Subject: low robot to carry our carts

Hello,

We supply transport systems to small warehouses and factory halls. For our catalogue we need a mobile robot that drives under a standing cart, lifts it off its legs and carries it to the next station. We expect to sell 300 a year.

The carts already exist. Their undersides lie 305 to 315 mm above the floor, with 700 mm clear between the legs, and they weigh up to 300 kg. Once raised, the legs must clear the floor by at least 30 mm. Raising may take 6 s, and the load must stay up if the power fails. A code label sits under the centre of each cart and another in the floor at each station; the robot has to read both.

It may be 950 mm long and weigh 170 kg at most, and should turn on the spot within a 1.1 m circle. Loaded, it should reach 1.2 m/s. Expect steps of 5 mm, gaps of 30 mm and ramps of 5%. It works an eight-hour shift, half of it under way and half of that loaded, then charges at our docks for 48 V batteries. These press on it with up to 300 N, through two poles 44 mm apart and 140 mm above the floor.

People walk in the same aisles, so it must meet ISO 3691-4. An emergency stop must be within reach at either end and take a 250 N blow of the palm. The halls are dry; IP20 is enough. If a robot dies, even with a flat battery, our customers must be able to push it away by hand.

Please propose a design. Processes and suppliers are up to you.

Kind regards

---

## What the cart leaves

The lowest cart is at 305 mm, so I set the lowered top at 290. A 60 mm stroke brings it to 350, which raises the highest cart by 350 − 315 = 35 mm. The body is 626 mm wide over the bumpers, leaving 37 mm to each leg.

At the limits, robot and cart weigh 470 kg, or 4.6 kN. The hard cases are a 5 mm step, a 5% ramp and lifting 300 kg from a flat start. A 30 mm gap is milder than the step: a 75 mm caster sinks only 3 mm into it.

The drive wheels stand at mid-length, so the robot turns about its own centre. Four casters carry the corners.

## The main choices

| Question | Option | Result at the limits |
|---|---|---|
| Keeping grip | Wheels and casters fixed to one frame | A caster pair on a 5 mm step lifts the tyres about 2.7 mm: no drive |
| | Sprung drive wheels | The springs must leave part of the empty weight, 1.67 kN, on the casters. At 1.4 kN they grip with 840 N; the loaded step needs 925 N |
| | **Rockers** | Grip grows with the load |
| Drive | Motor and planetary in line | 140 + 72 = 212 mm, but only 208 mm from arm to centreline: the two drives meet |
| | **Right-angle gearbox** | Leaves the middle free |
| Lift | Scissor, 300 mm arms closed to 50 mm | 3.2 kN / tan 9.6° = 19 kN at the actuator, and it crosses the cameras' view |
| | **Four lead screws** | 0.8 kN each, centre open |

## Tyres that share the payload

Each welded arm carries a drive wheel 100 mm ahead of its pivot and a rear caster 180 mm behind it. With the casters trailing, the pivots take 260/360 of the weight and pass two thirds of that to the tyres: 4.6 × 0.72 × 0.67 = 2.2 kN. At a friction of 0.6 they grip with 1.3 kN. Pulling forward eases them a little, as the pivots lie 60 mm above the floor; 1.2 kN is left.

Climbing 5 mm takes 0.58 of a caster pair's load. The worst pair is the rear one when driving astern: 1.33 kN, so 770 N. Grip is then still 1.28 kN.

The rocker turns ±3° between rubber pads, which moves a tyre 10 mm against the casters. The crest of a 5% ramp needs 7.

## Wheel drive

- **Ramp:** 4.6 kN × 0.05 = 230 N. A 1.27 N m servo through 15:1 at 0.9 gives 17 N m, or 457 N from both wheels.
- **Step:** the 45 N m peak gives 1,200 N, within the gearbox's 50 N m. A tyre climbing it needs at most 1.2 kN × 27 mm = 32 N m.
- **Speed:** 3,000 rpm / 15 on a 150 mm wheel is 1.57 m/s; the driver holds it to 1.5.
- **Parking:** 1.5 N m brakes × 15 hold 600 N.

Lying level, the motor would enter the nearest caster's swivel circle. Tilted up 22°, it passes above.

Two 6005 bearings carry the wheel. The gearbox output floats on the axle and passes only torque: 45 N m twists the 20 mm section to 29 MPa, and more at the keyway.

## Lift round an open centre

The load is 2.94 kN plus about 24 kg of moving parts: 3.2 kN. Tr20x4 screws rise at 4°; a friction of 0.12 corresponds to 6.8°, so they hold without belt or brake. Raising takes 1.8 N m per kN, or 5.8 N m. The belt's 270 N on a 32 mm pulley radius allows 8.6 N m.

One servo, 16:1 in all, turns the four screws together through one belt. At 2,880 rpm the plate rises 12 mm/s.

Four 20 mm posts guide a steel carriage, and a 196 mm hollow column joins it to the plate. Both code cameras stand still on the centre axis, within the openings of carriage and column, so no cable moves with the lift. The column fills the cover's opening through the whole stroke.

If a cart bears only on the plate's ends, 1.47 kN × 261 mm over 530 × 12 mm gives a mean of 30 MPa beside the column.

## Pieces at 300 a year

Flat and bent steel needs no tools of its own. Moulds are kept for shapes that need them.

| Pieces | Material | Process and its demand |
|---|---|---|
| Base, ribs, lugs, rocker arms | S235 | Laser, weld; pivot bores and threads come after welding |
| Lift bed, carriage | S235 | Laser; each plate's seats bored in one set-up |
| Axle | 42CrMo4 | Turned, keyway milled |
| Bearing housing and blocks | C45 | Turned |
| Guide posts, pivot pins | Hardened shaft | Cut, end threads |
| Column; wheel hubs | 6061-T6 | Turned |
| Top plate | 6061-T6 | Routed |
| End shells, side panels | DC01, 2.5 mm | Laser, roll or bend; slots and wide holes take up scatter |
| Deck, band, top cover | ABS | Vacuum formed; 3° draft |
| Tyres, bumpers, stop cups | NR, EPDM, ABS | Moulded |
| Brackets | S235; charger's S355 | Laser, bend |

Motors, gearboxes, screws, bearings, belt, casters, battery and most electronics are bought; the power board and the control board are our own.

The dock's 300 N acts 105 mm above the charger bracket's foot. Across the screw line that is 31.5 N m on 93 × 4 mm: 127 MPa. S355 leaves a factor of 2.8 for harder docking.

## Power, stopping and cables

A shift averages an estimated 135 W, so eight hours take 1,080 of the pack's 1,440 Wh.

A safety controller reads both stop buttons, the front scanner, the bumpers and the wheel speeds, and cuts torque at all three drivers. Astern and in a spin only the bumpers guard the robot, so it is held to 0.1 m/s. Braking at 1.5 m/s² then takes 3.3 of the bumper's 8 mm. That leaves 47 ms for the reaction of switch strip, controller and drivers, which isn't shown yet; if they take longer, the creep must be slower.

Long cables lie in two side ducts, clear of the way out for battery and lift. The rocker motors' cables have slack.

## Assembly and getting at things

1. Weld and coat the base; fit front casters and posts.
2. Build the rockers on the bench, lower them in and push in the pins.
3. Build the lift complete on its bed and set it in.
4. Add electronics, end shells and battery.
5. Add deck, band, top cover, plate and side panels.

Four screws free a side panel; behind it are a wheel, its jack screw and, on the left, the battery isolator.

A key opens the wheel brakes. If the robot's battery is flat, a hand-held 24 V battery in the socket below the key powers them. With no power at all, or a dead safety controller or driver, two jack screws lift the tyres 5 mm and the robot rolls on its casters.

## Verdict on each target

| Target | Result | Verdict |
|---|---|---|
| Under 305, between 700 | 290 high, 626 wide | Met |
| 300 kg | 3.2 kN needed, 4.5 rated | Met by calculation |
| Legs 30 mm clear | 35 to 45 | Met |
| Raise in 6 s | 5 s | Met |
| Stays up without power | 4° against 6.8°; with no friction, 2 N m against the belt's 8.6 and the motor brake's 21 | Met at a friction of 0.12, and by the brake at less; test greased |
| Read both labels | Cameras on the centre axis | To be tested |
| 950 mm long | 826 | Met |
| 1.1 m turning circle | 0.93 m | Met |
| 170 kg | 150, estimated | To be weighed |
| 1.2 m/s loaded | 1.5 | Met |
| Steps, gaps, ramps | Grip and torque suffice both ways | Met by calculation |
| Eight hours | 75% of the pack | To be tested |
| Dock: 44 and 140 mm, 300 N, 48 V | Same sizes, 127 MPa; empty, the braked tyres grip with 1.47 kN × 0.75 × 0.62 × 0.6 = 410 N | Sizes and force met; the docks' voltage and current must be asked, as the charging line is fused at 20 A |
| Stops at both ends, 250 N | One at each end, 132 mm up; about 13 MPa in the cup, where ABS yields at 40 | Blow met; reach open until the buyer says how far the carts overhang the ends |
| ISO 3691-4, IP20 | Designed for, but people beside it or lying down can go unseen | ISO 3691-4 not met yet; IP20 to be tested |
| Pushed away when dead | Key, with a hand-held battery if need be, or jack screws | Open: it is freed where the side panels can come off, and elsewhere with a flat battery, but not yet with a dead safety controller or driver. The push it takes, loaded and turning the gearboxes, is still to be worked out and measured |

The trade-offs I accept, once the changes named here are made:

- The bumpers leave the middle 417 mm of each side bare, and turning and reversing are slow. A carried cart's legs stand outside them too, and the front scanner's slot, 207 mm up, looks over the 200 mm test body for someone lying down. Safety scanners at two opposite corners, looking out below 200 mm, must watch all round; they take room in the shells, and a trial with a cart raised must show that its legs hide nobody.
- The jack screws need room beside the robot to take the panels off. For tight places, the customer's kit holds a 24 V battery with a slow 5 A fuse: plugged in below the key, it feeds the 24 V rail, which takes 4 A at most of the socket's 5, and the key works as usual. If the safety controller, a wheel's driver or their supply has failed, the brakes stay shut there; a feed straight to their coils, kept apart from the drivers' outputs, must be worked out.
- The belt is renewed with the lift taken out, and the battery leaves through the top.
- Tall loads need care. A 1.5 m/s² stop unloads one pair of nuts when the cart's centre of gravity is about 0.6 m above the carriage: 1.47 kN × 190 mm / 450 N, leaving out the guides' help. A tipping sum for the tallest cart, downhill and with the brakes closing at speed, must set the braking rate under load and the brakes' torque, also astern, where the body rocks about pivots only 100 mm from its centre. A gentler stop needs longer scanner fields, a later torque cut-off and a slower creep where the bumpers alone keep watch.

The model that follows still has its single scanner, no feed straight to the brakes and one braking rate for every load. I won't release it until all three are put right and the points left open in the table and on the bumper's reaction are settled.

design.py (build123d, millimetres) builds the pieces and their assembly, and ends with product, the parts list, where each made piece names the folder of its shop programs. Its other words: bodies: what moves as one, the first standing still; joins: how the copies of a body hold; joints: a tree, each at 0 in the pose drawn; flexible: thin and springy; stops: copies that meet at the end of a range; couples: gears, screws, belts and cables; rolls: how it runs on the floor; cables: drawn only; order: each copy with the way it comes from, and how far; show: about six seconds of the product at work; along: threaded on before the wire is fixed; in_place: wound, tied or threaded where it sits; carries: the load of its use; yearly: how many are made in a year; spec: the ratings, loads, sizes and flows of such a product; drives: what moves each axis; tools: tool points with their payload; unit: two parts of one bought reducer or screw. Part 1 of 4:

FILE: design.py
"""Under-ride shelf-lifting mobile robot, 300 kg. The front is -y, the robot's left side +x."""
import math
from functools import cache

from build123d import *


# ---------------------------------------------------------------- the outside
SHELL_W, SHELL_L, SHELL_R, SHELL_T = 588, 788, 115, 2.5
SIDE_X, END_Y = SHELL_W / 2, SHELL_L / 2
CORNER_X, CORNER_Y = SIDE_X - SHELL_R, END_Y - SHELL_R
SEAM_Y, SEAM_GAP = 208, 1
BASE_Z, BASE_T = 25, 10
FLOOR = BASE_Z + BASE_T  # top of the base plate
SHELL_TOP, SHELL_RIM = 204, 200  # the deck's underside, and the end shells' upper edge behind its lip
TAB_DEPTH, TAB_W, TAB_LEG, TAB_HOLE, FOOT_SLOT = 25, 24, 24, 17, 8  # tabs, spot welded into the end shells after rolling
DECK_TABS_X, DECK_TAB_Y, FOOT_TABS_X, FOOT_TAB_Y = (145,), 245, (72, 122), 222
PANEL_GAP, PANEL_FLANGE, PANEL_SCREW_Y, PANEL_SCREW_PITCH, PANEL_SCREW_HOLE = 1, 14, 198, 88, 5.5  # four white screws hold a side panel, which comes straight out
SEAM_STRIP, SEAM_STRIP_Z, SEAM_STRIP_EDGE = (42, 120), 124, 10  # behind each seam
CARRIER_Z, CARRIER_TOP, CARRIER_T, CARRIER_SLOPE = 27, 90, 3, (232, 260)
CARRIER_SCREW_Z, CARRIER_SCREWS_X, CARRIER_SCREW_Y = 45, (-155, -48, 48, 155), 256
CARRIER_EASE, CARRIER_SLOT = 2, 7  # its corners are rolled tighter than the shell's, so that only the straights bear; it is screwed through slots
BUMPER_TOP, BUMPER_T, BUMPER_EDGE = 63, 16, 10
BUMPER_WALL, BUMPER_FOOT, BUMPER_RIB, SWITCH_STRIP, STRIP_GAP = 2, 6, 2.5, (11, 5), 1  # it switches after 2 and gives 8 more
BUMPER_MID = (CARRIER_Z + BUMPER_TOP) / 2
BEZEL_Z, BEZEL_TOP, BEZEL_W, BEZEL_LEAN, BEZEL_T, BEZEL_EDGE = 65, 140, 112, 22, 8, 1.5
LENS_Z, LENS_PITCH, LENS_D, PANE_W, PANE_H, PANE_T = 119, 22, 12, 80, 22, 2
GRILLE_Z, GRILLE_SLOTS, GRILLE_PITCH, GRILLE_W, GRILLE_H = 86, 7, 9, 4, 24
BEZEL_SCREWS = [(-60, 76), (60, 76), (-48, 102), (48, 102)]
STOP_X, STOP_Z, CUP_W, CUP_H, CUP_WALL, CUP_FLOOR, CUP_LIP, CUP_DEPTH = 188, 132, 61, 48, 2, 3, 2, 27
STOP_ANGLE = math.degrees(math.asin((STOP_X - CORNER_X) / SHELL_R))
KEY_X, KEY_Z, KEY_D = 105, 179, 12  # the key switch that frees the wheels' brakes
RESCUE_Z = 150  # the socket for a hand-held battery, below the key switch and with the same thread
CHARGER_W, CHARGER_H, CHARGER_Z, CHARGER_T = 104, 88, 140, 16
CONTACT_W, CONTACT_H, CONTACT_T, CONTACT_PITCH, CONTACT_SCREWS = 24, 60, 8, 44, 40
CHARGER_SCREWS, LUG_REACH, LUG_ROOM = (88, 70), 8.5, (12, 21)
WALL, DRAFT, PROUD = 3, 3, 4.5  # the formed covers; how far they stand out from the white shell
LEAN = math.tan(math.radians(DRAFT))
LIP_Z, SLOT_Z, BAND_Z, BAND_TOP, COVER_TOP, COVER_EDGE = 192, 207, 228, 257, 267, 6
CORE_X, CORE_REAR, CORE_NOSE, CORE_SHOULDER, CORE_R = 266, 366, (75, -274), -160, 60  # the wall behind the scanner's slot
HATCH = (-190, 190, -245, 350)  # opening in deck and band, through which battery and lift come out
LIGHT_T, LIGHT_Z, LIGHT_THIN_Z, LIGHT_END_X, LIGHT_STEP = 4, 242, 248, 110, 172  # the step is upright
FRONT_BUTTON_Z, FRONT_BUTTON_D, REAR_BUTTONS_X, REAR_BUTTON_Z, REAR_BUTTON_D = 245.5, 19, (-45, 160), 217, 10
PLATE_W, PLATE_L, PLATE_R, PLATE_Z, PLATE_T, MAT_T, PLATE_HOLE = 530, 718, 86, 276, 12, 2, 126
PLATE_EDGE, PLATE_SINK = 1, (14, 7)
COLUMN_PCD, COLUMN_SCREWS, COLUMN_D, COLUMN_BORE = 180, 8, 196, 164
RING_T, RING_BORE, RING_SPIGOT, GLASS_D, GLASS_T = 8, 110, 10, 120, 3

# ---------------------------------------------------------------- chassis
BASE_INSET, BASE_EYE = 3, 90
RIB_T, RIB_H, RIB_X, RIB_L, CROSS_RIBS_Y = 10, 33, 128, 720, (-215, 190)  # with the lift's bed they box in the belt
LOW_RIB_H, BATTERY_STOP_L = 25, 66
WELL_GAP, RIB_RELIEF_R, RIB_RELIEF_DEPTH = 4, 25, 11  # running room between the welded frame and each rocker's gearbox and axle
CASTER_X, CASTER_Y, CASTER_H, CASTER_D, CASTER_TRAIL, CASTER_HOLES, CASTER_PLATE, CASTER_ROOM = 203, 280, 99, 75, 20, 58, (74, 4), 65
SEAT_T, SEAT_W, SEAT_SPAN, SEAT_R = 6, 80, 136, 8
SEAT_TOP = CASTER_H + SEAT_T

# ---------------------------------------------------------------- drive module
WHEEL_X, WHEEL_D, WHEEL_W, RIM_D, RIM_BORE, WEB_T = 245, 150, 45, 132, 120, 6.5
AXLE_Z = WHEEL_D / 2
WHEEL_PCD, WHEEL_SCREWS, WHEEL_PILOT, LIGHTENING = 44, 8, 24, (6, 88, 22)
TILT, DRIVE_RATIO = 22, 15
PIVOT_X, PIVOT_Y, PIVOT_Z, PIVOT_D, ROCK = 230, 100, 60, 16, 3  # 3 degrees lift or drop a wheel 10 against the castors
LUG_GAP, LUG_T, LUG_R, PIVOT_FLOAT, PIN_L, PIN_FLAT = 64, 12, 16, 0.6, 92, (10, 1.5)
PIVOT_BUSH, BOSS_D, BOSS_SPIGOT = dict(outside=18, length=17, flange=24, wall=1), 32, 28
ARM_T, ARM_R, ARM_KEEL, ARM_NOSE, ARM_HEEL, ARM_JAW, ARM_TAIL = 12, 46, 38, -122, 208, 240, 290
CASTER_PAD_T, CASTER_PAD_Y = 10, (225, 318)
BUMP_PAD_T, BUMP_PAD_SIZE, BUMP_PADS_Y = 10, (24, 40), (-100, 184)
JACK_Y, JACK_LUG_Z, JACK_LUG_T, JACK_LUG_W, JACK_L, JACK_GAP = -99, 70, 10, 30, 60, 14  # run down 20, the jack screws lift the tyres 5 off the floor: a dead robot rolls on its castors
UPPER_Z, UPPER_T, POST_Y, POST_AT, POST_D = 190, 10, 130, (180, 68), 20
HUB_X = 220  # outer face of the rocker's arm
GEARBOX_X = HUB_X - ARM_T
GEARBOX_AF, GEARBOX_W, GEARBOX_REACH, GEARBOX_PCD, PILOT_D = 86, 70, 85, 72, 56
SERVO, SERVO_PCD, SERVO_SPIGOT, SERVO_SHAFT, DRIVE_MOTOR_L, LIFT_MOTOR_L = 60, 70, 50, 14, 140, 104  # 60 mm servo flange
BEARING_6005, BEARING_GAP, BEARING_X = (25, 47, 12), 10, HUB_X - 5
AXLE_END, AXLE_KEY, AXLE_FLOAT = 134.5, (6, 36, 172), 0.5
STACK_AT, SPACERS_AT = (215, 108), (225, 320)  # the standoffs that carry deck, band and cover; those that tie band and cover together

# ---------------------------------------------------------------- lift
STROKE, OVERRUN, LEAD, LIFT_GEAR = 60, 2, 4, 8  # Tr20x4 rises at 4 degrees and locks itself: the load stays up without belt or brake
SCREW_X, SCREW_Y, GUIDE_X, GUIDE_Y, GUIDE_D, LEG_X, LEG_Y, LEG_D = 85, 95, 70, 158, 20, 103, 150, 22
BED_Z, BED_T, BED_W, BED_L, BED_FRONT, BED_EYE = 72, 12, 236, 356, -207, 44
BED_TOP = BED_Z + BED_T
BEARING_7002, BLOCK_D, BLOCK_FLANGE, BLOCK_PCD, BLOCK_FLOOR, CAP_T = (15, 32, 9), 42, 62, 51, 4, 5
SHOULDER_Z = BED_Z + BLOCK_FLOOR + 2 * BEARING_7002[2]
SCREW_THREAD, SCREW_JOURNAL, SCREW_END, SCREW_END_D = 142, 28, 28, 12
CARRIAGE_Z, CARRIAGE_T, CARRIAGE_L, CARRIAGE_EYE, NOTCH_W, NOTCH_Y = 127, 12, 372, 150, 76, 125
NUT = dict(body=36, length=51, flange=58, thick=10, flats=44, pcd=47)  # bronze, with the flange of DIN 69051
SEAT_PLAY, GUIDE_SEAT = 0.02, 3  # the seats in the bed are bored in one set-up, and so are those in the carriage
GUIDE_BUSH = dict(d=20, body=32, length=42, flange=54, flats=42, thick=8, pcd=43, screw=5, sink=5.1)
SLEEVE_L = CARRIAGE_Z - GUIDE_BUSH["thick"] - OVERRUN - BED_TOP
TIE_T, TIE_SCREWS, TIE_HOLE, TIE_HEAD_ROOM = 8, (104, 128), 10, 18  # the tie frame floats on the posts until it is screwed down
TIE_Z = COVER_TOP - WALL - TIE_T
LIFT_MOTOR_Y, PLANETARY_L, PLANETARY_PCD, PLANETARY_PILOT = -185, 72, 52, 40
PITCH, BELT_W, BELT_Z, BELT_TEETH, SCREW_TEETH, MOTOR_TEETH, BELT_BACK, BELT_LAND = 5, 15, 56, 208, 40, 20, 1.2, 0.6  # HTD 5M
IDLER_X, IDLER_Y, IDLER_D, BEARING_6000, TENSION_SLOT = 35, -144, 32, (10, 26, 8), (114, 164)
STUD_NECK, STUD_FLATS, STUD_SLOT, TENSION_SCREW_L, SOCKET_ROOM = (12, 10), 8.8, 15.5, 55, 26  # flats in a slot keep each stud from turning with its nut
LIMIT_X, LIMIT_Y, MAST_Y, CODE_CAMERA, DOWN_CAMERA_Z, UP_CAMERA_Z = 22, 147, 14.5, (29, 42), 154, 176

# ---------------------------------------------------------------- electrics
BATTERY, BATTERY_Y, STRAP_W, STRAP_T = (220, 150, 205), 271, 60, 2
TRAY_Z, TRAY_T, TRAY_X, TRAY_Y = 135, 4, (135, 272), (146, 352)
TRAY_POSTS = [(180, 176), (240, 176), (146, 338), (254, 338)]
BOARD_W, BOARD_L, BOARD_T, BOARD_AT, BOARD_HOLES, BOARD_LIFT = 132, 86, 1.6, (205, 191), (122, 76), 10
COMPUTER, COMPUTER_AT, COMPUTER_HOLES = (104, 104, 44), (199, 289), (114, 70)
CONVERTER, CONVERTER_AT, CONVERTER_HOLES, UNIT_FEET = (80, 46, 28), (202, 318), 92, 4
CONTACTORS_AT, CONTACTOR_HOLES = [(171, 262), (239, 262)], 54
DRIVER_SOCKETS = ("CAN 1", "chopper", "CAN 2", "safety", "48 V", "encoder", "motor")  # alike on all three drivers; CAN and 24 V loop through its two CAN sockets
DRIVER, DRIVER_HOLES, DRIVER_PLUGS, WHEEL_DRIVERS_AT, LIFT_DRIVER_Y = (28, 90, 75), 102, (len(DRIVER_SOCKETS), 12), (99, -291), -246  # beside and behind the scanner's stand
CHOPPER, CHOPPER_Y, CHOPPER_HOLES = (72, 44, 40), -309, 86
SAFETY, SAFETY_HOLES, SAFETY_PLUGS, EAR_T = (110, 64, 46), 82, (18, 30), 3  # on the left front castor's seat
ISOLATOR, ISOLATOR_AT, ISOLATOR_HOLES = (48, 36, 16), (228, 96), 20  # under the left upper plate, behind the side panel like the fuses
COUPLING, COUPLING_AT, COUPLING_HOLES = (14, 22, 14), (183, -102), 32  # band and deck are unplugged through the hatch
ANTENNA, ANTENNA_X = (40, 12), 234  # above the steel shell, behind the deck's plastic wall
SCANNER_Y, SCANNER_Z, SCANNER_BODY, SCANNER_HOOD, SCANNER_HOLES = -328, 165, (100, 100, 38), (78, 42), (80, 56)
STAND_W, STAND_L, STAND_Y, STAND_FOOT, BRACKET_T = 116, 92, -320, 26, 3
CAMERA, CAMERA_Y, SPEAKER_D = (90, 25, 25), -366, 40
CHARGER_BRACKET_Y, CHARGER_BRACKET_T, CHARGER_BEND, CHARGER_FOOT, CHARGER_FOOT_HOLE = END_Y - CHARGER_T, 4, 8, 31, 23
DUCT, DUCT_X, DUCT_SCREWS_Y, DUCT_T = (40, 240, 30), 152, (-90, 90), 1.5
# sockets on the two boards: x, y from the board's middle, poles
CONTROL_SOCKETS = {"24 V in": (-48, -35, 2), "charge contactor": (-29, -36, 2), "dock sense": (-14, -36, 2), "battery": (4, -36, 4), "lower limit": (22, -36, 3), "upper limit": (40, -36, 3),
                   "drives": (-44, 36, 6), "computer": (-20, 36, 4), "safety": (4, 36, 5), "band": (37, 36, 6)}
POWER_SOCKETS = {"battery": (-55, 6, 2), "drive contactor": (-28, 6, 2), "charge contactor": (2, 22, 2), "contacts": (44, 34, 2), "dock sense": (23, 38, 2),
                 "driver 1": (-19, -33, 2), "driver 2": (8, -33, 2), "driver 3": (35, -33, 2), "converter": (41, -10, 2)}

CLEAR = {3: 3.4, 4: 4.5, 5: 5.5, 6: 6.6, 8: 9}  # clearance holes
COARSE = {3: 0.5, 4: 0.7, 5: 0.8, 6: 1, 8: 1.25, 10: 1.5}
ON_FLOOR = (Align.CENTER, Align.CENTER, Align.MIN)
HANGING = (Align.CENTER, Align.CENTER, Align.MAX)


# ---------------------------------------------------------------- sketches and features that several pieces share
def four(x, y):
    return [(x, y), (-x, y), (-x, -y), (x, -y)]


def polar(pcd, count, start=0, at=(0, 0)):
    turns = [math.radians(start + 360 * k / count) for k in range(count)]
    return [(at[0] + pcd / 2 * math.cos(a), at[1] + pcd / 2 * math.sin(a)) for a in turns]


def opposite(points):
    return [*points, *[(-x, -y) for x, y in points]]


def outline(corners, plane=Plane.XY):
    """A face through corners (u, v), or (u, v, radius) where the corner is round."""
    runs = []
    for before, corner, after in zip([corners[-1], *corners], corners, [*corners[1:], corners[0]]):
        p, radius = Vector(*corner[:2]), corner[2] if len(corner) > 2 else 0
        a, b = (Vector(*before[:2]) - p).normalized(), (Vector(*after[:2]) - p).normalized()
        half = math.radians(a.get_angle(b)) / 2
        reach = radius / math.tan(half)
        runs.append([p + a * reach, p + (a + b).normalized() * (radius / math.sin(half) - radius), p + b * reach] if radius else [p])
    edges = []
    for run, following in zip(runs, [*runs[1:], runs[0]]):
        edges += [Edge.make_three_point_arc(*run)] if len(run) == 3 else []
        edges += [Edge.make_line(run[-1], following[0])] if (run[-1] - following[0]).length > 1e-6 else []
    face = Face(Wire(edges))
    return plane * (face if face.normal_at().Z > 0 else -face)


def strip(path, thick, radius, plane=Plane.XY):
    """The section of a bent sheet: one face follows path, the metal lies on its left, radius is inside the bends."""
    points = [Vector(*p) for p in path]
    ways = [(b - a).normalized() for a, b in zip(points, points[1:])]
    near, far = [], []
    for p, a, b in zip(points, [ways[0], *ways], [*ways, ways[-1]]):
        turn = a.cross(b).Z
        q = p + Vector(-a.Y - b.Y, a.X + b.X) * (thick / (1 + a.dot(b)))
        near.append((p.X, p.Y, 0 if abs(turn) < 1e-6 else radius + thick * (turn > 0)))
        far.append((q.X, q.Y, 0 if abs(turn) < 1e-6 else radius + thick * (turn < 0)))
    return outline(near + far[::-1], plane)


def turned(profile):
    """The half section of a round piece, from corners (diameter, z) or (diameter, z, radius)."""
    return outline([(p[0] / 2, *p[1:]) for p in profile], Plane.XZ)


def tube(bore, outside, z0, z1, edge=0.5):
    """Half section of a ring or, without a bore, a rod, with its edges broken."""
    inside = [(bore + 2 * edge, z1), (bore, z1 - edge), (bore, z0 + edge), (bore + 2 * edge, z0)] if bore else [(0, z1), (0, z0)]
    return [(outside - 2 * edge, z0), (outside, z0 + edge), (outside, z1 - edge), (outside - 2 * edge, z1), *inside]


def plan(grow, ease=0):
    """The robot's outline from above, so much outside the white shell, its corners so much tighter."""
    return [(x, y, SHELL_R + grow - ease) for x, y in four(SIDE_X + grow, END_Y + grow)]


def round_end(grow, thick, z, end=SEAM_Y + SEAM_GAP / 2, ease=0):
    """The U of a sheet round the robot's front, with its outer face so much outside the white shell."""
    x, y = SIDE_X + grow, END_Y + grow
    return strip([(-x, -end), (-x, -y), (x, -y), (x, -end)], thick, SHELL_R + grow - thick - ease, Plane.XY.offset(z))


def drill(points, d, plane=Plane.XY, depth=None):
    """Plain holes into the plane, from its z side; through all if no depth is given."""
    with Locations(*[plane * Pos(*p) for p in points]):
        Cylinder(d / 2, depth or 1000, align=HANGING if depth else Align.CENTER, mode=Mode.SUBTRACT)


def blind(points, d, depth, plane=Plane.XY, tapped=True):
    """Blind holes with the drill's point; a thread's core goes on past the thread."""
    core, bottom = (d - COARSE[d], depth + 2 * COARSE[d]) if tapped else (d, depth)
    steps = [(d, -depth), (core, -depth)] if tapped else []
    section = turned([(0, 0), (d, 0), *steps, (core, -bottom), (0, -bottom - 0.3 * core)])
    with Locations(*[plane * Pos(*p) for p in points]):
        add(Solid.revolve(section, 360, Axis.Z), mode=Mode.SUBTRACT)


def sunk(points, d, plane):
    """Countersunk holes for ISO 10642."""
    with Locations(*[plane * Pos(*p) for p in points]):
        CounterSinkHole(CLEAR[d] / 2, 1.13 * d, depth=20, counter_sink_angle=90)


def level(z, up=True):
    """A level face with the piece's x and y; one that looks down has y reversed."""
    return Plane((0, 0, z), (1, 0, 0), (0, 0, 1 if up else -1))


def front(y):
    """A face that looks toward -y, with x and z."""
    return Plane.XZ.offset(-y)


def draped(corners, z0, z1, edge):
    """A formed boss: the outline at z0, drafted to z1, its far edge rounded."""
    way = 1 if z1 > z0 else -1
    with BuildPart(mode=Mode.PRIVATE) as boss:
        face = outline(corners, Plane.XY.offset(z0))
        extrude(face, abs(z1 - z0), dir=(0, 0, way))
        draft(boss.faces().filter_by(lambda f: abs(f.normal_at().Z) < 0.1), Plane((0, 0, z0), z_dir=(0, 0, way)), DRAFT)
        fillet(boss.edges().group_by(Axis.Z)[-1 if way > 0 else 0], edge)
    return boss.part


def shrunk(corners, by):
    """An outline of rounded corners, counter-clockwise, moved inward."""
    out = []
    for before, (x, y, radius), after in zip([corners[-1], *corners], corners, [*corners[1:], corners[0]]):
        a, b = Vector(x - before[0], y - before[1]).normalized(), Vector(after[0] - x, after[1] - y).normalized()
        step = Vector(-a.Y - b.Y, a.X + b.X) * (by / (1 + a.dot(b)))
        out.append((x + step.X, y + step.Y, radius - by))
    return out


# ---------------------------------------------------------------- white shell, bumpers and what sits in them
def tab_places(xs, y, z):
    """On the front shell's inner face, with y pointing inward."""
    return [*[Pos(s * x, SHELL_T - END_Y, z) for x in xs for s in (-1, 1)], *[Pos(s * (SIDE_X - SHELL_T), -y, z) * Rot(0, 0, s * 90) for s in (-1, 1)]]


TAB_EYE = Pos(0, TAB_HOLE - SHELL_T)
DECK_TABS, FOOT_TABS = [place * Rot(0, 180, 0) for place in tab_places(DECK_TABS_X, DECK_TAB_Y, SHELL_TOP)], tab_places(FOOT_TABS_X, FOOT_TAB_Y, FLOOR)
DECK_SCREWS, END_FEET = (opposite([tuple((place * TAB_EYE).position)[:2] for place in tabs]) for tabs in (DECK_TABS, FOOT_TABS))
PANEL_SCREWS = [(y, SEAM_STRIP_Z + z) for y, z in four(PANEL_SCREW_Y, PANEL_SCREW_PITCH / 2)]
STOP_PLACE = Pos(CORNER_X, -CORNER_Y, STOP_Z) * Rot(0, 0, STOP_ANGLE) * Pos(0, -SHELL_R, 0) * Rot(90, 0, 0)
CARRIER_PLACES = [*[front(-END_Y).location * Pos(x, CARRIER_SCREW_Z) for x in CARRIER_SCREWS_X],
                  *[Pos(s * SIDE_X, -CARRIER_SCREW_Y, CARRIER_SCREW_Z) * Rot(0, 0, s * 90) * Rot(90, 0, 0) for s in (-1, 1)]]
BEZEL_FOOT = BEZEL_W + 2 * (BEZEL_TOP - BEZEL_Z) * math.tan(math.radians(BEZEL_LEAN))
CLINCH_HOLE = 5.4  # for an M4 self-clinching nut
PANEL_HOLE = 22.4  # for a 22 mm button, IEC 60947-5-1
LEAD_HOLE = 12  # for the switch strip's lead


def shell_tab():
    """Its back is y = 0, its foot lies on z = 0."""
    return Pos(-TAB_W / 2, 0) * Solid.extrude(strip([(0, TAB_LEG), (0, 0), (TAB_DEPTH, 0)], SHELL_T, SHELL_T, Plane.YZ), (TAB_W, 0, 0))


@cache
def make_deck_tab():
    with BuildPart() as tab:
        add(shell_tab())
        drill([(0, TAB_HOLE - SHELL_T)], CLINCH_HOLE)
    return tab.part


@cache
def make_foot_tab():
    with BuildPart() as tab:
        add(shell_tab())
        with BuildSketch():
            with Locations(TAB_EYE):
                SlotOverall(FOOT_SLOT, CLEAR[5], rotation=90)
        extrude(amount=SHELL_T, mode=Mode.SUBTRACT)
    return tab.part


@cache
def make_seam_strip():
    """Lies flat, with its nuts' holes on x = 0 and the lap toward +x."""
    with BuildPart() as plate:
        with BuildSketch():
            with Locations((SEAM_STRIP[0] / 2 - SEAM_STRIP_EDGE, 0)):
                RectangleRounded(*SEAM_STRIP, 3)
        extrude(amount=SHELL_T / 2, both=True)
        drill([(0, s * PANEL_SCREW_PITCH / 2) for s in (-1, 1)], CLINCH_HOLE)
    return plate.part


def end_shell():
    """What both ends share, drawn at the front: a plain strip, which goes through the rolls."""
    with BuildPart(mode=Mode.PRIVATE) as shell:
        extrude(round_end(0, SHELL_T, FLOOR), SHELL_RIM - FLOOR)
        for place in CARRIER_PLACES:
            with BuildSketch(Plane(place)):
                SlotOverall(CARRIER_SLOT, CLEAR[3])
            extrude(amount=-SHELL_T, mode=Mode.SUBTRACT)
        drill([(0, BUMPER_MID)], LEAD_HOLE, front(-END_Y), SHELL_T)
        for z, more in ((-14, -2), (6, 2)):  # the cup's opening, square to the sheet in the corner
            with BuildSketch(Plane(STOP_PLACE * Pos(more / 2, 0, z))):
                SlotOverall(CUP_W + 1.4 + more, CUP_H + 0.6)
        loft(mode=Mode.SUBTRACT)
    return shell.part


@cache
def make_front_shell():
    with BuildPart() as shell:
        add(end_shell())
        with BuildSketch(front(-END_Y)):
            with Locations((0, LENS_Z), (0, GRILLE_Z)):
                RectangleRounded(PANE_W - 8, GRILLE_H, 4)
        extrude(amount=-SHELL_T, mode=Mode.SUBTRACT)
        drill(BEZEL_SCREWS, CLEAR[3], front(-END_Y), SHELL_T)
    return shell.part


@cache
def make_rear_shell():
    with BuildPart() as shell:
        add(end_shell())
        with BuildSketch(front(-END_Y)):
            with Locations((0, CHARGER_Z)):
                RectangleRounded(CHARGER_W + 2, CHARGER_H + 2, 6)
        extrude(amount=-SHELL_T, mode=Mode.SUBTRACT)
        drill([(-KEY_X, KEY_Z), (-KEY_X, RESCUE_Z)], KEY_D + 0.4, front(-END_Y), SHELL_T)
    return shell.part


@cache
def make_side_panel():
    inner, low, high = SIDE_X - PANEL_FLANGE, FLOOR + PANEL_GAP, LIP_Z - PANEL_GAP
    with BuildPart() as panel:
        extrude(strip([(inner, low), (SIDE_X, low), (SIDE_X, high), (inner, high)], SHELL_T, SHELL_T, Plane.XZ), SEAM_Y - SEAM_GAP / 2, both=True)
        drill(PANEL_SCREWS, PANEL_SCREW_HOLE, Plane.YZ.offset(SIDE_X), SHELL_T)
    return panel.part


def carrier():
    with BuildPart(mode=Mode.PRIVATE) as rail:
        extrude(round_end(CARRIER_T, CARRIER_T, CARRIER_Z, ease=CARRIER_EASE), CARRIER_TOP - CARRIER_Z)
        slope = [(0, BUMPER_TOP), (-CARRIER_SLOPE[0], BUMPER_TOP), (-CARRIER_SLOPE[1], CARRIER_TOP), (0, CARRIER_TOP)]
        extrude(outline(slope, Plane.YZ), SHELL_W, both=True, mode=Mode.SUBTRACT)
        with Locations(*CARRIER_PLACES):
            Cylinder(3 / 2, CARRIER_T, align=ON_FLOOR, mode=Mode.SUBTRACT)  # M3
        drill([(0, BUMPER_MID)], LEAD_HOLE, front(-END_Y - CARRIER_T), CARRIER_T)
    return rail.part


def trapezoid(grow=0):
    foot, top = BEZEL_FOOT / 2 + grow, BEZEL_W / 2 + grow
    return [(-foot, BEZEL_Z - grow, 2), (foot, BEZEL_Z - grow, 2), (top, BEZEL_TOP, 6), (-top, BEZEL_TOP, 6)]


@cache
def make_front_carrier():
    with BuildPart() as rail:
        add(carrier())
        extrude(outline(trapezoid(0.6), front(-END_Y)), CARRIER_T, mode=Mode.SUBTRACT)
    return rail.part


@cache
def make_rear_carrier():
    return carrier()


def bumper_form(inset, thick, edge):
    """A D-shaped run round the carrier, so much shorter and lower than the bumper."""
    with BuildPart(mode=Mode.PRIVATE) as run:
        with BuildSketch(level(CARRIER_Z + inset)):
            add(outline(plan(CARRIER_T + thick, CARRIER_EASE)))
        extrude(amount=BUMPER_TOP - CARRIER_Z - 2 * inset)
        if edge:
            fillet(run.edges().group_by(Axis.Z)[0] + run.edges().group_by(Axis.Z)[-1], edge)
        split(bisect_by=front(-SEAM_Y - SEAM_GAP / 2 - inset))
    return run.part


def bumper_hollow():
    """From end to end, between the two feet that are bonded on, and round the rib that presses the switch strip"""
    with BuildPart(mode=Mode.PRIVATE) as room:
        add(bumper_form(BUMPER_WALL, BUMPER_T - BUMPER_WALL, BUMPER_EDGE - BUMPER_WALL))
        for z in (CARRIER_Z, BUMPER_TOP - BUMPER_FOOT):
            extrude(outline(plan(CARRIER_T + BUMPER_WALL, CARRIER_EASE), level(z)), BUMPER_FOOT, mode=Mode.SUBTRACT)
        extrude(round_end(CARRIER_T + BUMPER_T, BUMPER_T - SWITCH_STRIP[1] - STRIP_GAP, BUMPER_MID - BUMPER_RIB / 2, ease=CARRIER_EASE), BUMPER_RIB, mode=Mode.SUBTRACT)
    return room.part


@cache
def make_bumper():
    with BuildPart() as bumper:
        add(bumper_form(0, BUMPER_T, BUMPER_EDGE))
        add(bumper_hollow(), mode=Mode.SUBTRACT)
        extrude(outline(plan(CARRIER_T, CARRIER_EASE)), BUMPER_TOP, mode=Mode.SUBTRACT)
    return bumper.part


@cache
def make_switch_strip():
    high, thick = SWITCH_STRIP
    with BuildPart() as switch:
        extrude(round_end(CARRIER_T + thick, thick, BUMPER_MID - high / 2, SEAM_Y + 2 * BUMPER_WALL, CARRIER_EASE), high)
    return switch.part


@cache
def make_lead_grommet():
    with BuildPart() as grommet:
        revolve(turned([(9, -1.5), (16, -1.5), (16, 0), (LEAD_HOLE + 0.2, 0), (LEAD_HOLE + 0.2, SHELL_T + CARRIER_T), (9, SHELL_T + CARRIER_T)]), Axis.Z)
    return grommet.part


@cache
def make_bezel():
    """Lies on its back, y as high as on the robot."""
    with BuildPart() as bezel:
        extrude(outline(trapezoid()), BEZEL_T)
        chamfer(bezel.edges().group_by(Axis.Z)[-1], BEZEL_EDGE)
        with BuildSketch(level(BEZEL_T)):
            with Locations((0, LENS_Z)):
                RectangleRounded(PANE_W + 0.6, PANE_H + 0.6, 6.3)
        extrude(amount=-PANE_T, mode=Mode.SUBTRACT)
        drill([(k * LENS_PITCH, LENS_Z) for k in (-1, 0, 1)], LENS_D + 4)
        with BuildSketch():
            with Locations((0, GRILLE_Z)), GridLocations(GRILLE_PITCH, 0, GRILLE_SLOTS, 1):
                SlotOverall(GRILLE_H, GRILLE_W, rotation=90)
        extrude(amount=BEZEL_T, mode=Mode.SUBTRACT)
        blind([(x, -z) for x, z in BEZEL_SCREWS], 3, 5.3, level(0, False))
    return bezel.part


@cache
def make_camera_window():
    with BuildPart() as pane:
        with BuildSketch():
            RectangleRounded(PANE_W, PANE_H, 6)
        extrude(amount=PANE_T)
    return pane.part


def cup_form(wall):
    """The cup's outside or, a wall further in, its hollow."""
    with BuildPart(mode=Mode.PRIVATE) as form:
        with BuildSketch(level(2)):
            SlotOverall(CUP_W - 2 * wall, CUP_H - 2 * wall)
        extrude(amount=-2 - CUP_DEPTH - (0 if wall else CUP_FLOOR), taper=1)
        fillet(form.edges().group_by(Axis.Z)[0], 3 - wall)
    return form.part


@cache
def make_stop_cup():
    """z points out of the shell; the lip follows the shell's corner."""
    to_robot = STOP_PLACE.inverse()
    with BuildPart() as cup:
        with BuildSketch(level(-CUP_DEPTH)):
            SlotOverall(CUP_W + 2 * CUP_LIP, CUP_H + 2 * CUP_LIP)
        extrude(amount=CUP_DEPTH + 5)
        add(to_robot * Solid.extrude(outline(plan(1.5)), (0, 0, SHELL_TOP)), mode=Mode.INTERSECT)
        add(to_robot * Solid.extrude(outline(plan(0)), (0, 0, SHELL_TOP)), mode=Mode.SUBTRACT)
        add(cup_form(0))
        add(to_robot * Solid.extrude(outline(plan(1.5)), (0, 0, SHELL_TOP)), mode=Mode.INTERSECT)
        add(cup_form(CUP_WALL), mode=Mode.SUBTRACT)
        drill([(0, 0)], PANEL_HOLE)
    return cup.part


CONTACT_HOLES = four(CONTACT_PITCH / 2, CONTACT_SCREWS / 2)


@cache
def make_charging_block():
    with BuildPart() as block:
        with BuildSketch():
            RectangleRounded(CHARGER_W, CHARGER_H, 5)
        extrude(amount=CHARGER_T)
        with BuildSketch(level(CHARGER_T)):
            with GridLocations(CONTACT_PITCH, 0, 2, 1):
                RectangleRounded(CONTACT_W + 0.6, CONTACT_H + 0.6, 4.3)
        extrude(amount=-CONTACT_T, mode=Mode.SUBTRACT)
        with BuildSketch():
            with Locations((0, 3)), GridLocations(CONTACT_PITCH, 0, 2, 1):
                RectangleRounded(*LUG_ROOM, 4)  # each cable's lug lies on the copper itself
        extrude(amount=CHARGER_T, mode=Mode.SUBTRACT)
        drill(CONTACT_HOLES, CLEAR[4])
        blind(four(CHARGER_SCREWS[0] / 2, CHARGER_SCREWS[1] / 2), 4, 11, level(0, False))
    return block.part


@cache
def make_charging_contact():
    with BuildPart() as contact:
        with BuildSketch():
            RectangleRounded(CONTACT_W, CONTACT_H, 4)
        extrude(amount=CONTACT_T)
        drill([(0, k * CONTACT_SCREWS / 2) for k in (-1, 0, 1)], 4)  # M4
    return contact.part


# ---------------------------------------------------------------- formed covers and lights
CORE = [(CORE_X, CORE_REAR, SHELL_R + CORE_X - SIDE_X), (-CORE_X, CORE_REAR, SHELL_R + CORE_X - SIDE_X), (-CORE_X, CORE_SHOULDER, CORE_R),
        (-CORE_NOSE[0], CORE_NOSE[1], CORE_R), (*CORE_NOSE, CORE_R), (CORE_X, CORE_SHOULDER, CORE_R)]
HATCH_CORNERS = [(HATCH[1], HATCH[3], 30), (HATCH[0], HATCH[3], 30), (HATCH[0], -170, 30), (-60, HATCH[2], 30), (60, HATCH[2], 30), (HATCH[1], -170, 30)]
REAR_BUTTON_PLANE = Plane((0, CORE_REAR - (REAR_BUTTON_Z - SLOT_Z) * LEAN, REAR_BUTTON_Z), (1, 0, 0), (0, 1, LEAN))
FRONT_BUTTON_PLANE = Plane((0, (BAND_TOP - FRONT_BUTTON_Z) * LEAN - END_Y - PROUD, FRONT_BUTTON_Z), (1, 0, 0), (0, -1, -LEAN))
LIGHT_OUT, COVER_RIM, COVER_GAP = PROUD - 0.3, BAND_TOP + 1, COVER_TOP - BAND_Z - 2 * WALL
NOTCH_RELIEF = 6  # in the corners behind the side lights


def deck_form(wall, ease=0):
    """The deck's outside or, a wall further in, the tool that it is formed over, whose edges are eased."""
    with BuildPart(mode=Mode.PRIVATE) as form:
        add(draped(shrunk(plan(PROUD), wall), LIP_Z, SLOT_Z - wall, COVER_EDGE - wall + ease))
        add(draped(shrunk(CORE, wall - wall * LEAN), SLOT_Z - wall, BAND_Z - wall, COVER_EDGE - wall - 1 + ease))
        root = form.faces().filter_by(Plane.XY).group_by(Axis.Z)[1][0]
        fillet(root.inner_wires()[0].edges(), 2 + wall)
    return form.part


@cache
def make_deck():
    with BuildPart() as deck:
        add(deck_form(0))
        add(deck_form(WALL), mode=Mode.SUBTRACT)
        extrude(outline(HATCH_CORNERS, level(SLOT_Z)), BAND_Z - SLOT_Z, mode=Mode.SUBTRACT)
        drill([(0, SCANNER_Y)], SCANNER_HOOD[0] + 4)
        drill(DECK_SCREWS, 5.5)
        drill(four(*STACK_AT), 6.6)
        drill(four(*SPACERS_AT)[:2], 12)  # for the heads of the spacers' screws
        drill([(x, 0) for x in REAR_BUTTONS_X], REAR_BUTTON_D + 0.2, REAR_BUTTON_PLANE.offset(1), WALL + 3)
    return deck.part


def band_form(wall, ease=0):
    return draped(shrunk(plan(PROUD), wall), BAND_TOP, BAND_Z + wall, COVER_EDGE - wall + ease)


@cache
def make_band():
    with BuildPart() as band:
        add(band_form(0))
        add(band_form(WALL), mode=Mode.SUBTRACT)
        for s in (-1, 1):
            with Locations((s * (SIDE_X + LIGHT_OUT - LIGHT_T + 10), 0, BAND_Z)):
                Box(20, 2 * SEAM_Y, 40, align=ON_FLOOR, mode=Mode.SUBTRACT)  # side light
            drill([(s * (SIDE_X + LIGHT_OUT - LIGHT_T), y * (SEAM_Y - NOTCH_RELIEF / 2)) for y in (-1, 1)], NOTCH_RELIEF)
            notch = [(LIGHT_END_X, BAND_TOP), (LIGHT_END_X, LIGHT_THIN_Z), (LIGHT_STEP, LIGHT_THIN_Z), (LIGHT_STEP, LIGHT_Z), (SHELL_W, LIGHT_Z), (SHELL_W, BAND_TOP)]
            extrude(outline([(s * x, z) for x, z in notch], Plane.XZ), SHELL_L, both=True, mode=Mode.SUBTRACT)  # corner lights
        extrude(outline(HATCH_CORNERS, level(BAND_Z)), WALL, mode=Mode.SUBTRACT)
        drill([(0, SCANNER_Y)], SCANNER_HOOD[0] + 4)
        drill(four(*STACK_AT) + four(*SPACERS_AT), 6.6)
        drill([(0, 0)], FRONT_BUTTON_D + 0.25, FRONT_BUTTON_PLANE.offset(1), WALL + 2)
    return band.part


def cover_form(wall):
    return draped(shrunk(plan(PROUD), wall), COVER_RIM, COVER_TOP - wall, COVER_EDGE + 1 - wall)


@cache
def make_top_cover():
    with BuildPart() as cover:
        add(cover_form(0))
        add(cover_form(WALL), mode=Mode.SUBTRACT)
        drill([(0, 0)], COLUMN_D + 5)
        drill(four(*STACK_AT) + four(*SPACERS_AT), 6.6)
        drill(four(*TIE_SCREWS), 5.5)
        drill(GUIDES, TIE_HEAD_ROOM)
    return cover.part


@cache
def make_side_light():
    """Lies flat: x along the robot, y up."""
    with BuildPart() as guide:
        Box(2 * SEAM_Y - 0.6, BAND_TOP - BAND_Z - 0.3, LIGHT_T, align=(Align.CENTER, Align.MIN, Align.MIN))
    return guide.part


def round_corner(grow, thick, z, start, end):
    x, y = SIDE_X + grow, END_Y + grow
    return strip([(start, -y), (x, -y), (x, -end)], thick, SHELL_R + grow - thick, level(z))


@cache
def make_corner_light_left():
    with BuildPart() as guide:
        extrude(round_corner(LIGHT_OUT, LIGHT_T, LIGHT_Z, LIGHT_END_X + 0.3, SEAM_Y + 0.3), BAND_TOP - LIGHT_Z - 0.3)
        step = [(0, LIGHT_Z), (LIGHT_STEP + 0.3, LIGHT_Z), (LIGHT_STEP + 0.3, LIGHT_THIN_Z), (0, LIGHT_THIN_Z)]
        extrude(outline(step, Plane.XZ), SHELL_L, mode=Mode.SUBTRACT)
    return guide.part


@cache
def make_corner_light_right():
    with BuildPart() as guide:
        add(mirror(make_corner_light_left(), Plane.YZ, mode=Mode.PRIVATE))
    return guide.part


@cache
def make_top_plate():
    with BuildPart() as plate:
        extrude(outline([(x, y, PLATE_R) for x, y in four(PLATE_W / 2, PLATE_L / 2)]), PLATE_T)
        chamfer(plate.edges().group_by(Axis.Z)[-1], PLATE_EDGE)
        drill([(0, 0)], PLATE_HOLE)
        with Locations(*[(*p, PLATE_T) for p in polar(COLUMN_PCD, COLUMN_SCREWS)]):
            CounterBoreHole(CLEAR[8] / 2, PLATE_SINK[0] / 2, PLATE_SINK[1])
    return plate.part


MAT = [(x, y, PLATE_R - PLATE_EDGE) for x, y in four(PLATE_W / 2 - PLATE_EDGE, PLATE_L / 2 - PLATE_EDGE)]


@cache
def make_mat():
    with BuildPart() as mat:
        extrude(outline(MAT), MAT_T)
        drill([(0, 0)], PLATE_HOLE)
        drill(polar(COLUMN_PCD, COLUMN_SCREWS), PLATE_SINK[0])
    return mat.part


@cache
def make_side_tape():
    with BuildPart() as tape:
        Box(2 * SEAM_Y - 30, 10, 2, align=HANGING)
    return tape.part


@cache
def make_corner_tape():
    with BuildPart() as tape:
        extrude(round_corner(LIGHT_OUT - LIGHT_T, 2, -4, LIGHT_END_X + 5, SEAM_Y + 12), 8)
    return tape.part


# ---------------------------------------------------------------- welded chassis
POSTS, LEG_FEET = [(WHEEL_X, -POST_Y), (WHEEL_X, POST_Y), POST_AT], four(LEG_X, LEG_Y)
CASTERS = four(CASTER_X, CASTER_Y)
SIDE_RIB_L = PIVOT_X - LUG_GAP / 2 - LUG_T - RIB_X - RIB_T / 2
STAND_FEET = [(x, STAND_Y + y) for x, y in four(STAND_W / 2 + 14, 30)]
DRIVERS = [Pos(WHEEL_DRIVERS_AT[0], WHEEL_DRIVERS_AT[1], FLOOR), Pos(-WHEEL_DRIVERS_AT[0], WHEEL_DRIVERS_AT[1], FLOOR), Pos(0, LIFT_DRIVER_Y, FLOOR) * Rot(0, 0, 90)]
DRIVER_FEET = [tuple((place * Pos(0, s * DRIVER_HOLES / 2)).position)[:2] for place in DRIVERS for s in (-1, 1)] + [(s * CHOPPER_HOLES / 2, CHOPPER_Y) for s in (-1, 1)]
BRACKET_FOOT, BRACKET_HOLE = 27, 18  # from the upright's outer face
CAMERA_FEET, CHARGER_FEET = ([(s * 30, y) for s in (-1, 1)] for y in (CAMERA_Y + BRACKET_HOLE, CHARGER_BRACKET_Y - CHARGER_FOOT_HOLE))
STRAP_SCREWS_Y = (-18, 18)


@cache
def make_base_plate():
    with BuildPart() as base:
        extrude(outline(plan(-BASE_INSET)), BASE_T)
        well = [(GEARBOX_X - GEARBOX_W - WELL_GAP, -52, 6), (GEARBOX_X - 4, -52, 6), (GEARBOX_X - 4, -76, 6), (SIDE_X, -76, 0)]  # open to the side, where the wheel comes off
        for s in (-1, 1):
            extrude(outline([(s * x, y, r) for x, y, r in well + [(x, -y, r) for x, y, r in well[::-1]]]), BASE_T, mode=Mode.SUBTRACT)
        drill([(0, 0)], BASE_EYE)
        drill(CASTERS, 2 * CASTER_ROOM)
        sunk([(x, -y) for x, y in opposite(POSTS) + LEG_FEET], 8, level(0, False))
        drill(END_FEET + opposite(TRAY_POSTS) + STAND_FEET + DRIVER_FEET + CAMERA_FEET + CHARGER_FEET, 5)  # M5
    return base.part


def rib(length, high=RIB_H):
    """Lies flat: x along it, y up."""
    with BuildPart(mode=Mode.PRIVATE) as bar:
        Box(length, high, RIB_T, align=(Align.CENTER, Align.MIN, Align.MIN))
    return bar.part


@cache
def make_long_rib():
    with BuildPart() as bar:
        add(rib(RIB_L))
        chamfer(bar.edges().filter_by(Axis.Z).group_by(Axis.Y)[-1], 10)
        drill([(0, RIB_H - RIB_RELIEF_DEPTH + RIB_RELIEF_R)], 2 * RIB_RELIEF_R)  # clears the axle's end
        blind([(BATTERY_Y + y, 0) for y in STRAP_SCREWS_Y], 5, 12, Plane((0, RIB_H, RIB_T / 2), (1, 0, 0), (0, 1, 0)))
    return bar.part


@cache
def make_cross_rib():
    return rib(2 * RIB_X - RIB_T)


@cache
def make_side_rib():
    return rib(SIDE_RIB_L, LOW_RIB_H)


@cache
def make_pivot_lug():
    """Lies flat, with y up from the pivot. All four are alike; the outer ones take the set screw."""
    with BuildPart() as lug:
        extrude(outline([(-LUG_R, FLOOR - PIVOT_Z), (LUG_R, FLOOR - PIVOT_Z), (LUG_R, LUG_R, LUG_R - 4), (-LUG_R, LUG_R, LUG_R - 4)]), LUG_T / 2, both=True)
        drill([(0, 0)], PIN_SEAT)
        drill([(0, 0)], 6, Plane.XZ.offset(-LUG_R).reverse(), LUG_R)  # M6
    return lug.part


@cache
def make_battery_stop():
    return rib(BATTERY_STOP_L, LOW_RIB_H)


@cache
def make_caster_seat():
    high, half = CASTER_H - FLOOR, SEAT_SPAN / 2
    with BuildPart() as seat:
        extrude(strip([(-half, 0), (-half, high), (half, high), (half, 0)], SEAT_T, SEAT_R, Plane.YZ), SEAT_W / 2, both=True)
        drill(four(CASTER_HOLES / 2, CASTER_HOLES / 2), 6)  # M6
        drill([(0, s * SAFETY_HOLES / 2) for s in (-1, 1)], 5)  # M5
    return seat.part


@cache
def make_caster_plate():
    side, thick = CASTER_PLATE
    with BuildPart() as plate:
        with BuildSketch():
            RectangleRounded(side, side, 8)
        extrude(amount=-thick)
        Cylinder(30, 9, align=HANGING)
        drill(four(CASTER_HOLES / 2, CASTER_HOLES / 2), 7)
    return plate.part


@cache
def make_caster_fork():
    """The wheels trail at +y."""
    axle = CASTER_D / 2 - CASTER_H
    with BuildPart() as fork:
        with Locations((0, 0, -9.2)):
            Cylinder(31, 11, align=HANGING)
        extrude(outline([(-26, -20), (-8, -45), (CASTER_TRAIL + 4, axle - 22, 11), (CASTER_TRAIL + 18, axle, 8), (28, -20)], Plane.YZ), 3.5, both=True)
        drill([(CASTER_TRAIL, axle)], 12.2, Plane.YZ)
    return fork.part


@cache
def make_caster_wheel():
    """Both wheels and their axle."""
    half = [(12, 4), (CASTER_D, 4, 2), (CASTER_D, 24, 4), (52, 24), (48, 20), (24, 20), (22, 23), (0, 23)]
    with BuildPart() as wheel:
        revolve(turned(half + [(p[0], -p[1], *p[2:]) for p in half[::-1]]), Axis.Z)
    return wheel.part


# ---------------------------------------------------------------- drive module; round pieces have z along the axle, 0 at the arm's outer face
BEARING_IN = BEARING_X - HUB_X
BEARING_OUT = BEARING_IN + BEARING_6005[2] + BEARING_GAP
AXLE_SHOULDER = BEARING_OUT + BEARING_6005[2]
WHEEL_IN, WHEEL_OUT = (WHEEL_X + s * WHEEL_W / 2 - HUB_X for s in (-1, 1))
WEB_Z, HOUSING_FLANGE = WHEEL_OUT - WEB_T, 8
GEARBOX_TURN = 180 - TILT
AXLE_GROOVE, HOUSING_GROOVE = (23.9, BEARING_IN - 1.3, BEARING_IN), (49.5, AXLE_SHOULDER, AXLE_SHOULDER + 1.85)  # DIN 471, DIN 472
SLEEVE_END, SLEEVE_STOP = -ARM_T - GEARBOX_W - AXLE_FLOAT, 2 - ARM_T + AXLE_FLOAT  # the gearbox's output floats between circlip and shoulder
END_GROOVE = (19, SLEEVE_END - 1.3, SLEEVE_END)  # DIN 471
AXLE = [(0, AXLE_END - HUB_X), (18.4, AXLE_END - HUB_X), (19.98, AXLE_END - HUB_X + 0.8), (19.98, SLEEVE_STOP), (24, SLEEVE_STOP), (25.01, SLEEVE_STOP + 0.5), (25.01, AXLE_SHOULDER), (31, AXLE_SHOULDER),
        (31, WEB_Z - 7), (55, WEB_Z - 7), (56, WEB_Z - 6.5), (56, WEB_Z - 0.5), (55, WEB_Z), (WHEEL_PILOT - 0.04, WEB_Z), (WHEEL_PILOT - 0.04, WHEEL_OUT - 1), (WHEEL_PILOT - 1, WHEEL_OUT - 0.5), (0, WHEEL_OUT - 0.5)]
HOUSING = [(41, -8), (PILOT_D - 1, -8), (PILOT_D - 0.04, -7.5), (PILOT_D - 0.04, 0), (85, 0), (86, 0.5), (86, HOUSING_FLANGE - 0.5), (85, HOUSING_FLANGE), (58, HOUSING_FLANGE),
           (58, AXLE_SHOULDER + 3.5), (57, AXLE_SHOULDER + 4), (48, AXLE_SHOULDER + 4), (47, AXLE_SHOULDER + 3.5), (47, BEARING_IN), (41, BEARING_IN)]
INNER_SPACER, OUTER_SPACER = tube(25.2, 31, 0, BEARING_GAP, 0.3), tube(41, 46.8, 0, BEARING_GAP, 0.3)
WHEEL_HUB = [(RIM_BORE + 1, WHEEL_IN), (RIM_D, WHEEL_IN), (RIM_D, WHEEL_OUT), (WHEEL_PILOT, WHEEL_OUT), (WHEEL_PILOT, WEB_Z + 0.5), (WHEEL_PILOT + 1, WEB_Z),
             (RIM_BORE - 6, WEB_Z), (RIM_BORE, WEB_Z - 3), (RIM_BORE, WHEEL_IN + 0.5)]
TYRE = [(RIM_D, WHEEL_IN), (WHEEL_D, WHEEL_IN, 3), (WHEEL_D, WHEEL_OUT, 3), (RIM_D, WHEEL_OUT)]
AXLE_KEYWAY = (AXLE_KEY[0] - 0.02, AXLE_KEY[1], AXLE_KEY[2] - HUB_X, 6.5)  # width P9, length, middle, floor
AXLE_CENTRE, PIN_SEAT = (4, 5), PIVOT_D + 0.03
BOSS_END = (LUG_GAP - PIVOT_FLOAT) / 2 - PIVOT_BUSH["wall"]
BOSS = [(PIVOT_BUSH["outside"] + 1, -BOSS_END), (BOSS_SPIGOT - 1, -BOSS_END), (BOSS_SPIGOT, 0.5 - BOSS_END), (BOSS_SPIGOT, HUB_X - PIVOT_X), (BOSS_D, HUB_X - PIVOT_X), (BOSS_D, BOSS_END - 0.5),
        (BOSS_D - 1, BOSS_END), (PIVOT_BUSH["outside"] + 1, BOSS_END), (PIVOT_BUSH["outside"], BOSS_END - 0.5), (PIVOT_BUSH["outside"], 0.5 - BOSS_END)]
PIN_END, PIN_FLAT_Z = -LUG_GAP / 2 - LUG_T, LUG_GAP + 1.5 * LUG_T  # the pin goes in until it meets the side rib
POST_EDGE, END_THREAD = 0.8, 20  # M8 in both ends of posts and pins
ISOLATOR_SCREWS, COUPLING_SCREWS = ([(x, y + s * apart / 2) for s in (-1, 1)] for (x, y), apart in ((ISOLATOR_AT, ISOLATOR_HOLES), (COUPLING_AT, COUPLING_HOLES)))


def cut_groove(bottom, z0, z1, mouth):
    revolve(turned([(bottom, z0), (mouth, z0), (mouth, z1), (bottom, z1)]), Axis.Z, mode=Mode.SUBTRACT)


def keyway(width, length, at, floor):
    """A keyway to DIN 6885 along z, open toward +x."""
    with Locations(Plane((floor, 0, at), (0, 0, 1), (1, 0, 0))):
        add(Solid.extrude(outline([(x, y, width / 2) for x, y in four(length / 2, width / 2)]), (0, 0, width)), mode=Mode.SUBTRACT)


def post(d, length):
    with BuildPart(mode=Mode.PRIVATE) as rod:
        revolve(turned(tube(0, d, 0, length, POST_EDGE)), Axis.Z)
        blind([(0, 0)], 8, END_THREAD, level(length))
        blind([(0, 0)], 8, END_THREAD, level(0, False))
    return rod.part


@cache
def make_support_post():
    return post(POST_D, UPPER_Z - FLOOR)


@cache
def make_upper_plate():
    inside, out, end = DUCT_X - DUCT[0] / 2 - 1, WHEEL_X + 17, POST_Y + 13
    with BuildPart() as plate:
        extrude(outline([(out, -end, 10), (out, end, 10), (inside, end, 4), (inside, -end, 4)]), UPPER_T)
        extrude(outline([(GEARBOX_X, -72, 10), (GEARBOX_X, 48, 10), (DUCT_X, 48, 10), (DUCT_X, -72, 10)]), UPPER_T, mode=Mode.SUBTRACT)
        drill(COUPLING_SCREWS, 3)  # M3
        drill([(DUCT_X, y) for y in DUCT_SCREWS_Y] + ISOLATOR_SCREWS, 4)  # M4
        drill(POSTS, CLEAR[8])
        drill([(STACK_AT[0], s * STACK_AT[1]) for s in (-1, 1)], 5)  # M5
    return plate.part

def on_stop(y, angle):
    """The point of the arm that lies on a bump pad at y once the rocker has turned by this angle."""
    p = Vector(y - PIVOT_Y, FLOOR + BUMP_PAD_T - PIVOT_Z).rotate(Axis.Z, -angle)
    return PIVOT_Y + p.X, PIVOT_Z + p.Y


@cache
def make_rocker_arm():
    """Lies flat: x along the robot, y up from the floor. It has the gearbox's holes for both sides."""
    flat, low, high, pad_top = ARM_R * math.tan(math.pi / 8), AXLE_Z - ARM_R, AXLE_Z + ARM_R, CASTER_H + CASTER_PAD_T
    nose, heel, nose_top, jaw = on_stop(ARM_NOSE, ROCK), on_stop(ARM_HEEL, -ROCK), JACK_LUG_Z + JACK_LUG_T + 8, CASTER_H - 0.3
    under = [(*nose, 4), (*on_stop(2 - ARM_R, ROCK), 8), (-flat, low, 20), (flat, low, 16), (flat + ARM_KEEL - low, ARM_KEEL, 8), (PIVOT_Y + 24, ARM_KEEL, 20), (*on_stop(PIVOT_Y + 50, -ROCK), 20), (*heel, 4)]
    mouth = [(heel[0], 68, 10), (ARM_JAW, jaw - 8, 4), (ARM_JAW, jaw), (CASTER_PAD_Y[0], jaw), (CASTER_PAD_Y[0], pad_top), (ARM_TAIL, pad_top), (ARM_TAIL, pad_top + 6, 2)]
    with BuildPart() as arm:
        extrude(outline([*under, *mouth, (ARM_JAW + 15, high, 40), (-flat, high, 30), (JACK_Y + JACK_LUG_W / 2, nose_top, 20), (nose[0], nose_top, 4)]), ARM_T)
        drill([(0, AXLE_Z)], PILOT_D)
        drill([p for turn in (TILT, -TILT) for p in polar(GEARBOX_PCD, 4, 45 + turn, (0, AXLE_Z))], CLEAR[6])
        drill([(PIVOT_Y, PIVOT_Z)], BOSS_SPIGOT + 0.3)
    return arm.part


@cache
def make_pivot_boss():
    """z points outward from the middle between the lugs."""
    with BuildPart() as boss:
        revolve(turned(BOSS), Axis.Z)
    return boss.part


@cache
def make_pivot_bush():
    """The flange seats on z = 0."""
    outside, length, flange, wall = PIVOT_BUSH.values()
    with BuildPart() as bush:
        revolve(turned([(PIVOT_D + 0.04, wall - length), (outside - 0.4, wall - length), (outside, wall - length + 0.6), (outside, 0), (flange, 0), (flange, wall), (PIVOT_D + 0.04, wall, 0.9 * wall)]), Axis.Z)
    return bush.part


@cache
def make_pivot_pin():
    """The set screw's flat looks toward +x; the end threads take a puller."""
    with BuildPart() as pin:
        add(post(PIVOT_D, PIN_L))
        with Locations((PIVOT_D / 2, 0, PIN_FLAT_Z)):
            Box(2 * PIN_FLAT[1], PIVOT_D, PIN_FLAT[0], mode=Mode.SUBTRACT)
    return pin.part


@cache
def make_caster_pad():
    near, far = (y - CASTER_Y for y in CASTER_PAD_Y)
    with BuildPart() as pad:
        extrude(outline([(-SEAT_W / 2, near, 6), (SEAT_W / 2, near, 6), (SEAT_W / 2, far, 6), (-SEAT_W / 2, far, 6)]), CASTER_PAD_T)
        drill(four(CASTER_HOLES / 2, CASTER_HOLES / 2), 6)  # M6
    return pad.part


@cache
def make_jack_lug():
    half, root = JACK_LUG_W / 2, HUB_X - WHEEL_X
    with BuildPart() as lug:
        extrude(outline([(root, -half), (half, -half, 10), (half, half, 10), (root, half)]), JACK_LUG_T)
        drill([(0, 0)], 10)  # M10
    return lug.part


BUMP_PAD = [(x, y, 4) for x, y in four(BUMP_PAD_SIZE[0] / 2, BUMP_PAD_SIZE[1] / 2)]


@cache
def make_bump_pad():
    with BuildPart() as pad:
        extrude(outline(BUMP_PAD), BUMP_PAD_T)
    return pad.part


@cache
def make_wheel_bearing_housing():
    with BuildPart() as housing:
        revolve(turned(HOUSING), Axis.Z)
        cut_groove(*HOUSING_GROOVE, 45)
        drill(polar(GEARBOX_PCD, 4, 45), CLEAR[6])
    return housing.part


@cache
def make_axle():
    with BuildPart() as axle:
        revolve(turned(AXLE), Axis.Z)
        cut_groove(*AXLE_GROOVE, 27)
        cut_groove(*END_GROOVE, 22)
        keyway(*AXLE_KEYWAY)
        drill(polar(WHEEL_PCD, WHEEL_SCREWS), 5)  # M5
        blind([(0, 0)], *AXLE_CENTRE, level(AXLE_END - HUB_X, False), tapped=False)  # for the tailstock
    return axle.part


@cache
def make_inner_spacer():
    with BuildPart() as spacer:
        revolve(turned(INNER_SPACER), Axis.Z)
    return spacer.part


@cache
def make_outer_spacer():
    with BuildPart() as spacer:
        revolve(turned(OUTER_SPACER), Axis.Z)
    return spacer.part


@cache
def make_wheel_hub():
    count, pcd, d = LIGHTENING
    with BuildPart() as hub:
        revolve(turned(WHEEL_HUB), Axis.Z)
        drill(polar(WHEEL_PCD, WHEEL_SCREWS), CLEAR[5])
        drill(polar(pcd, count), d)
    return hub.part


@cache
def make_tyre():
    with BuildPart() as tyre:
        revolve(turned(TYRE), Axis.Z)
    return tyre.part


GEARBOX_NECK = Plane((GEARBOX_REACH, 0, -GEARBOX_W / 2), (0, 0, -1), (1, 0, 0))
SERVO_SCREWS, HUB_SET_SCREW = polar(SERVO_PCD, 4, 45), 18
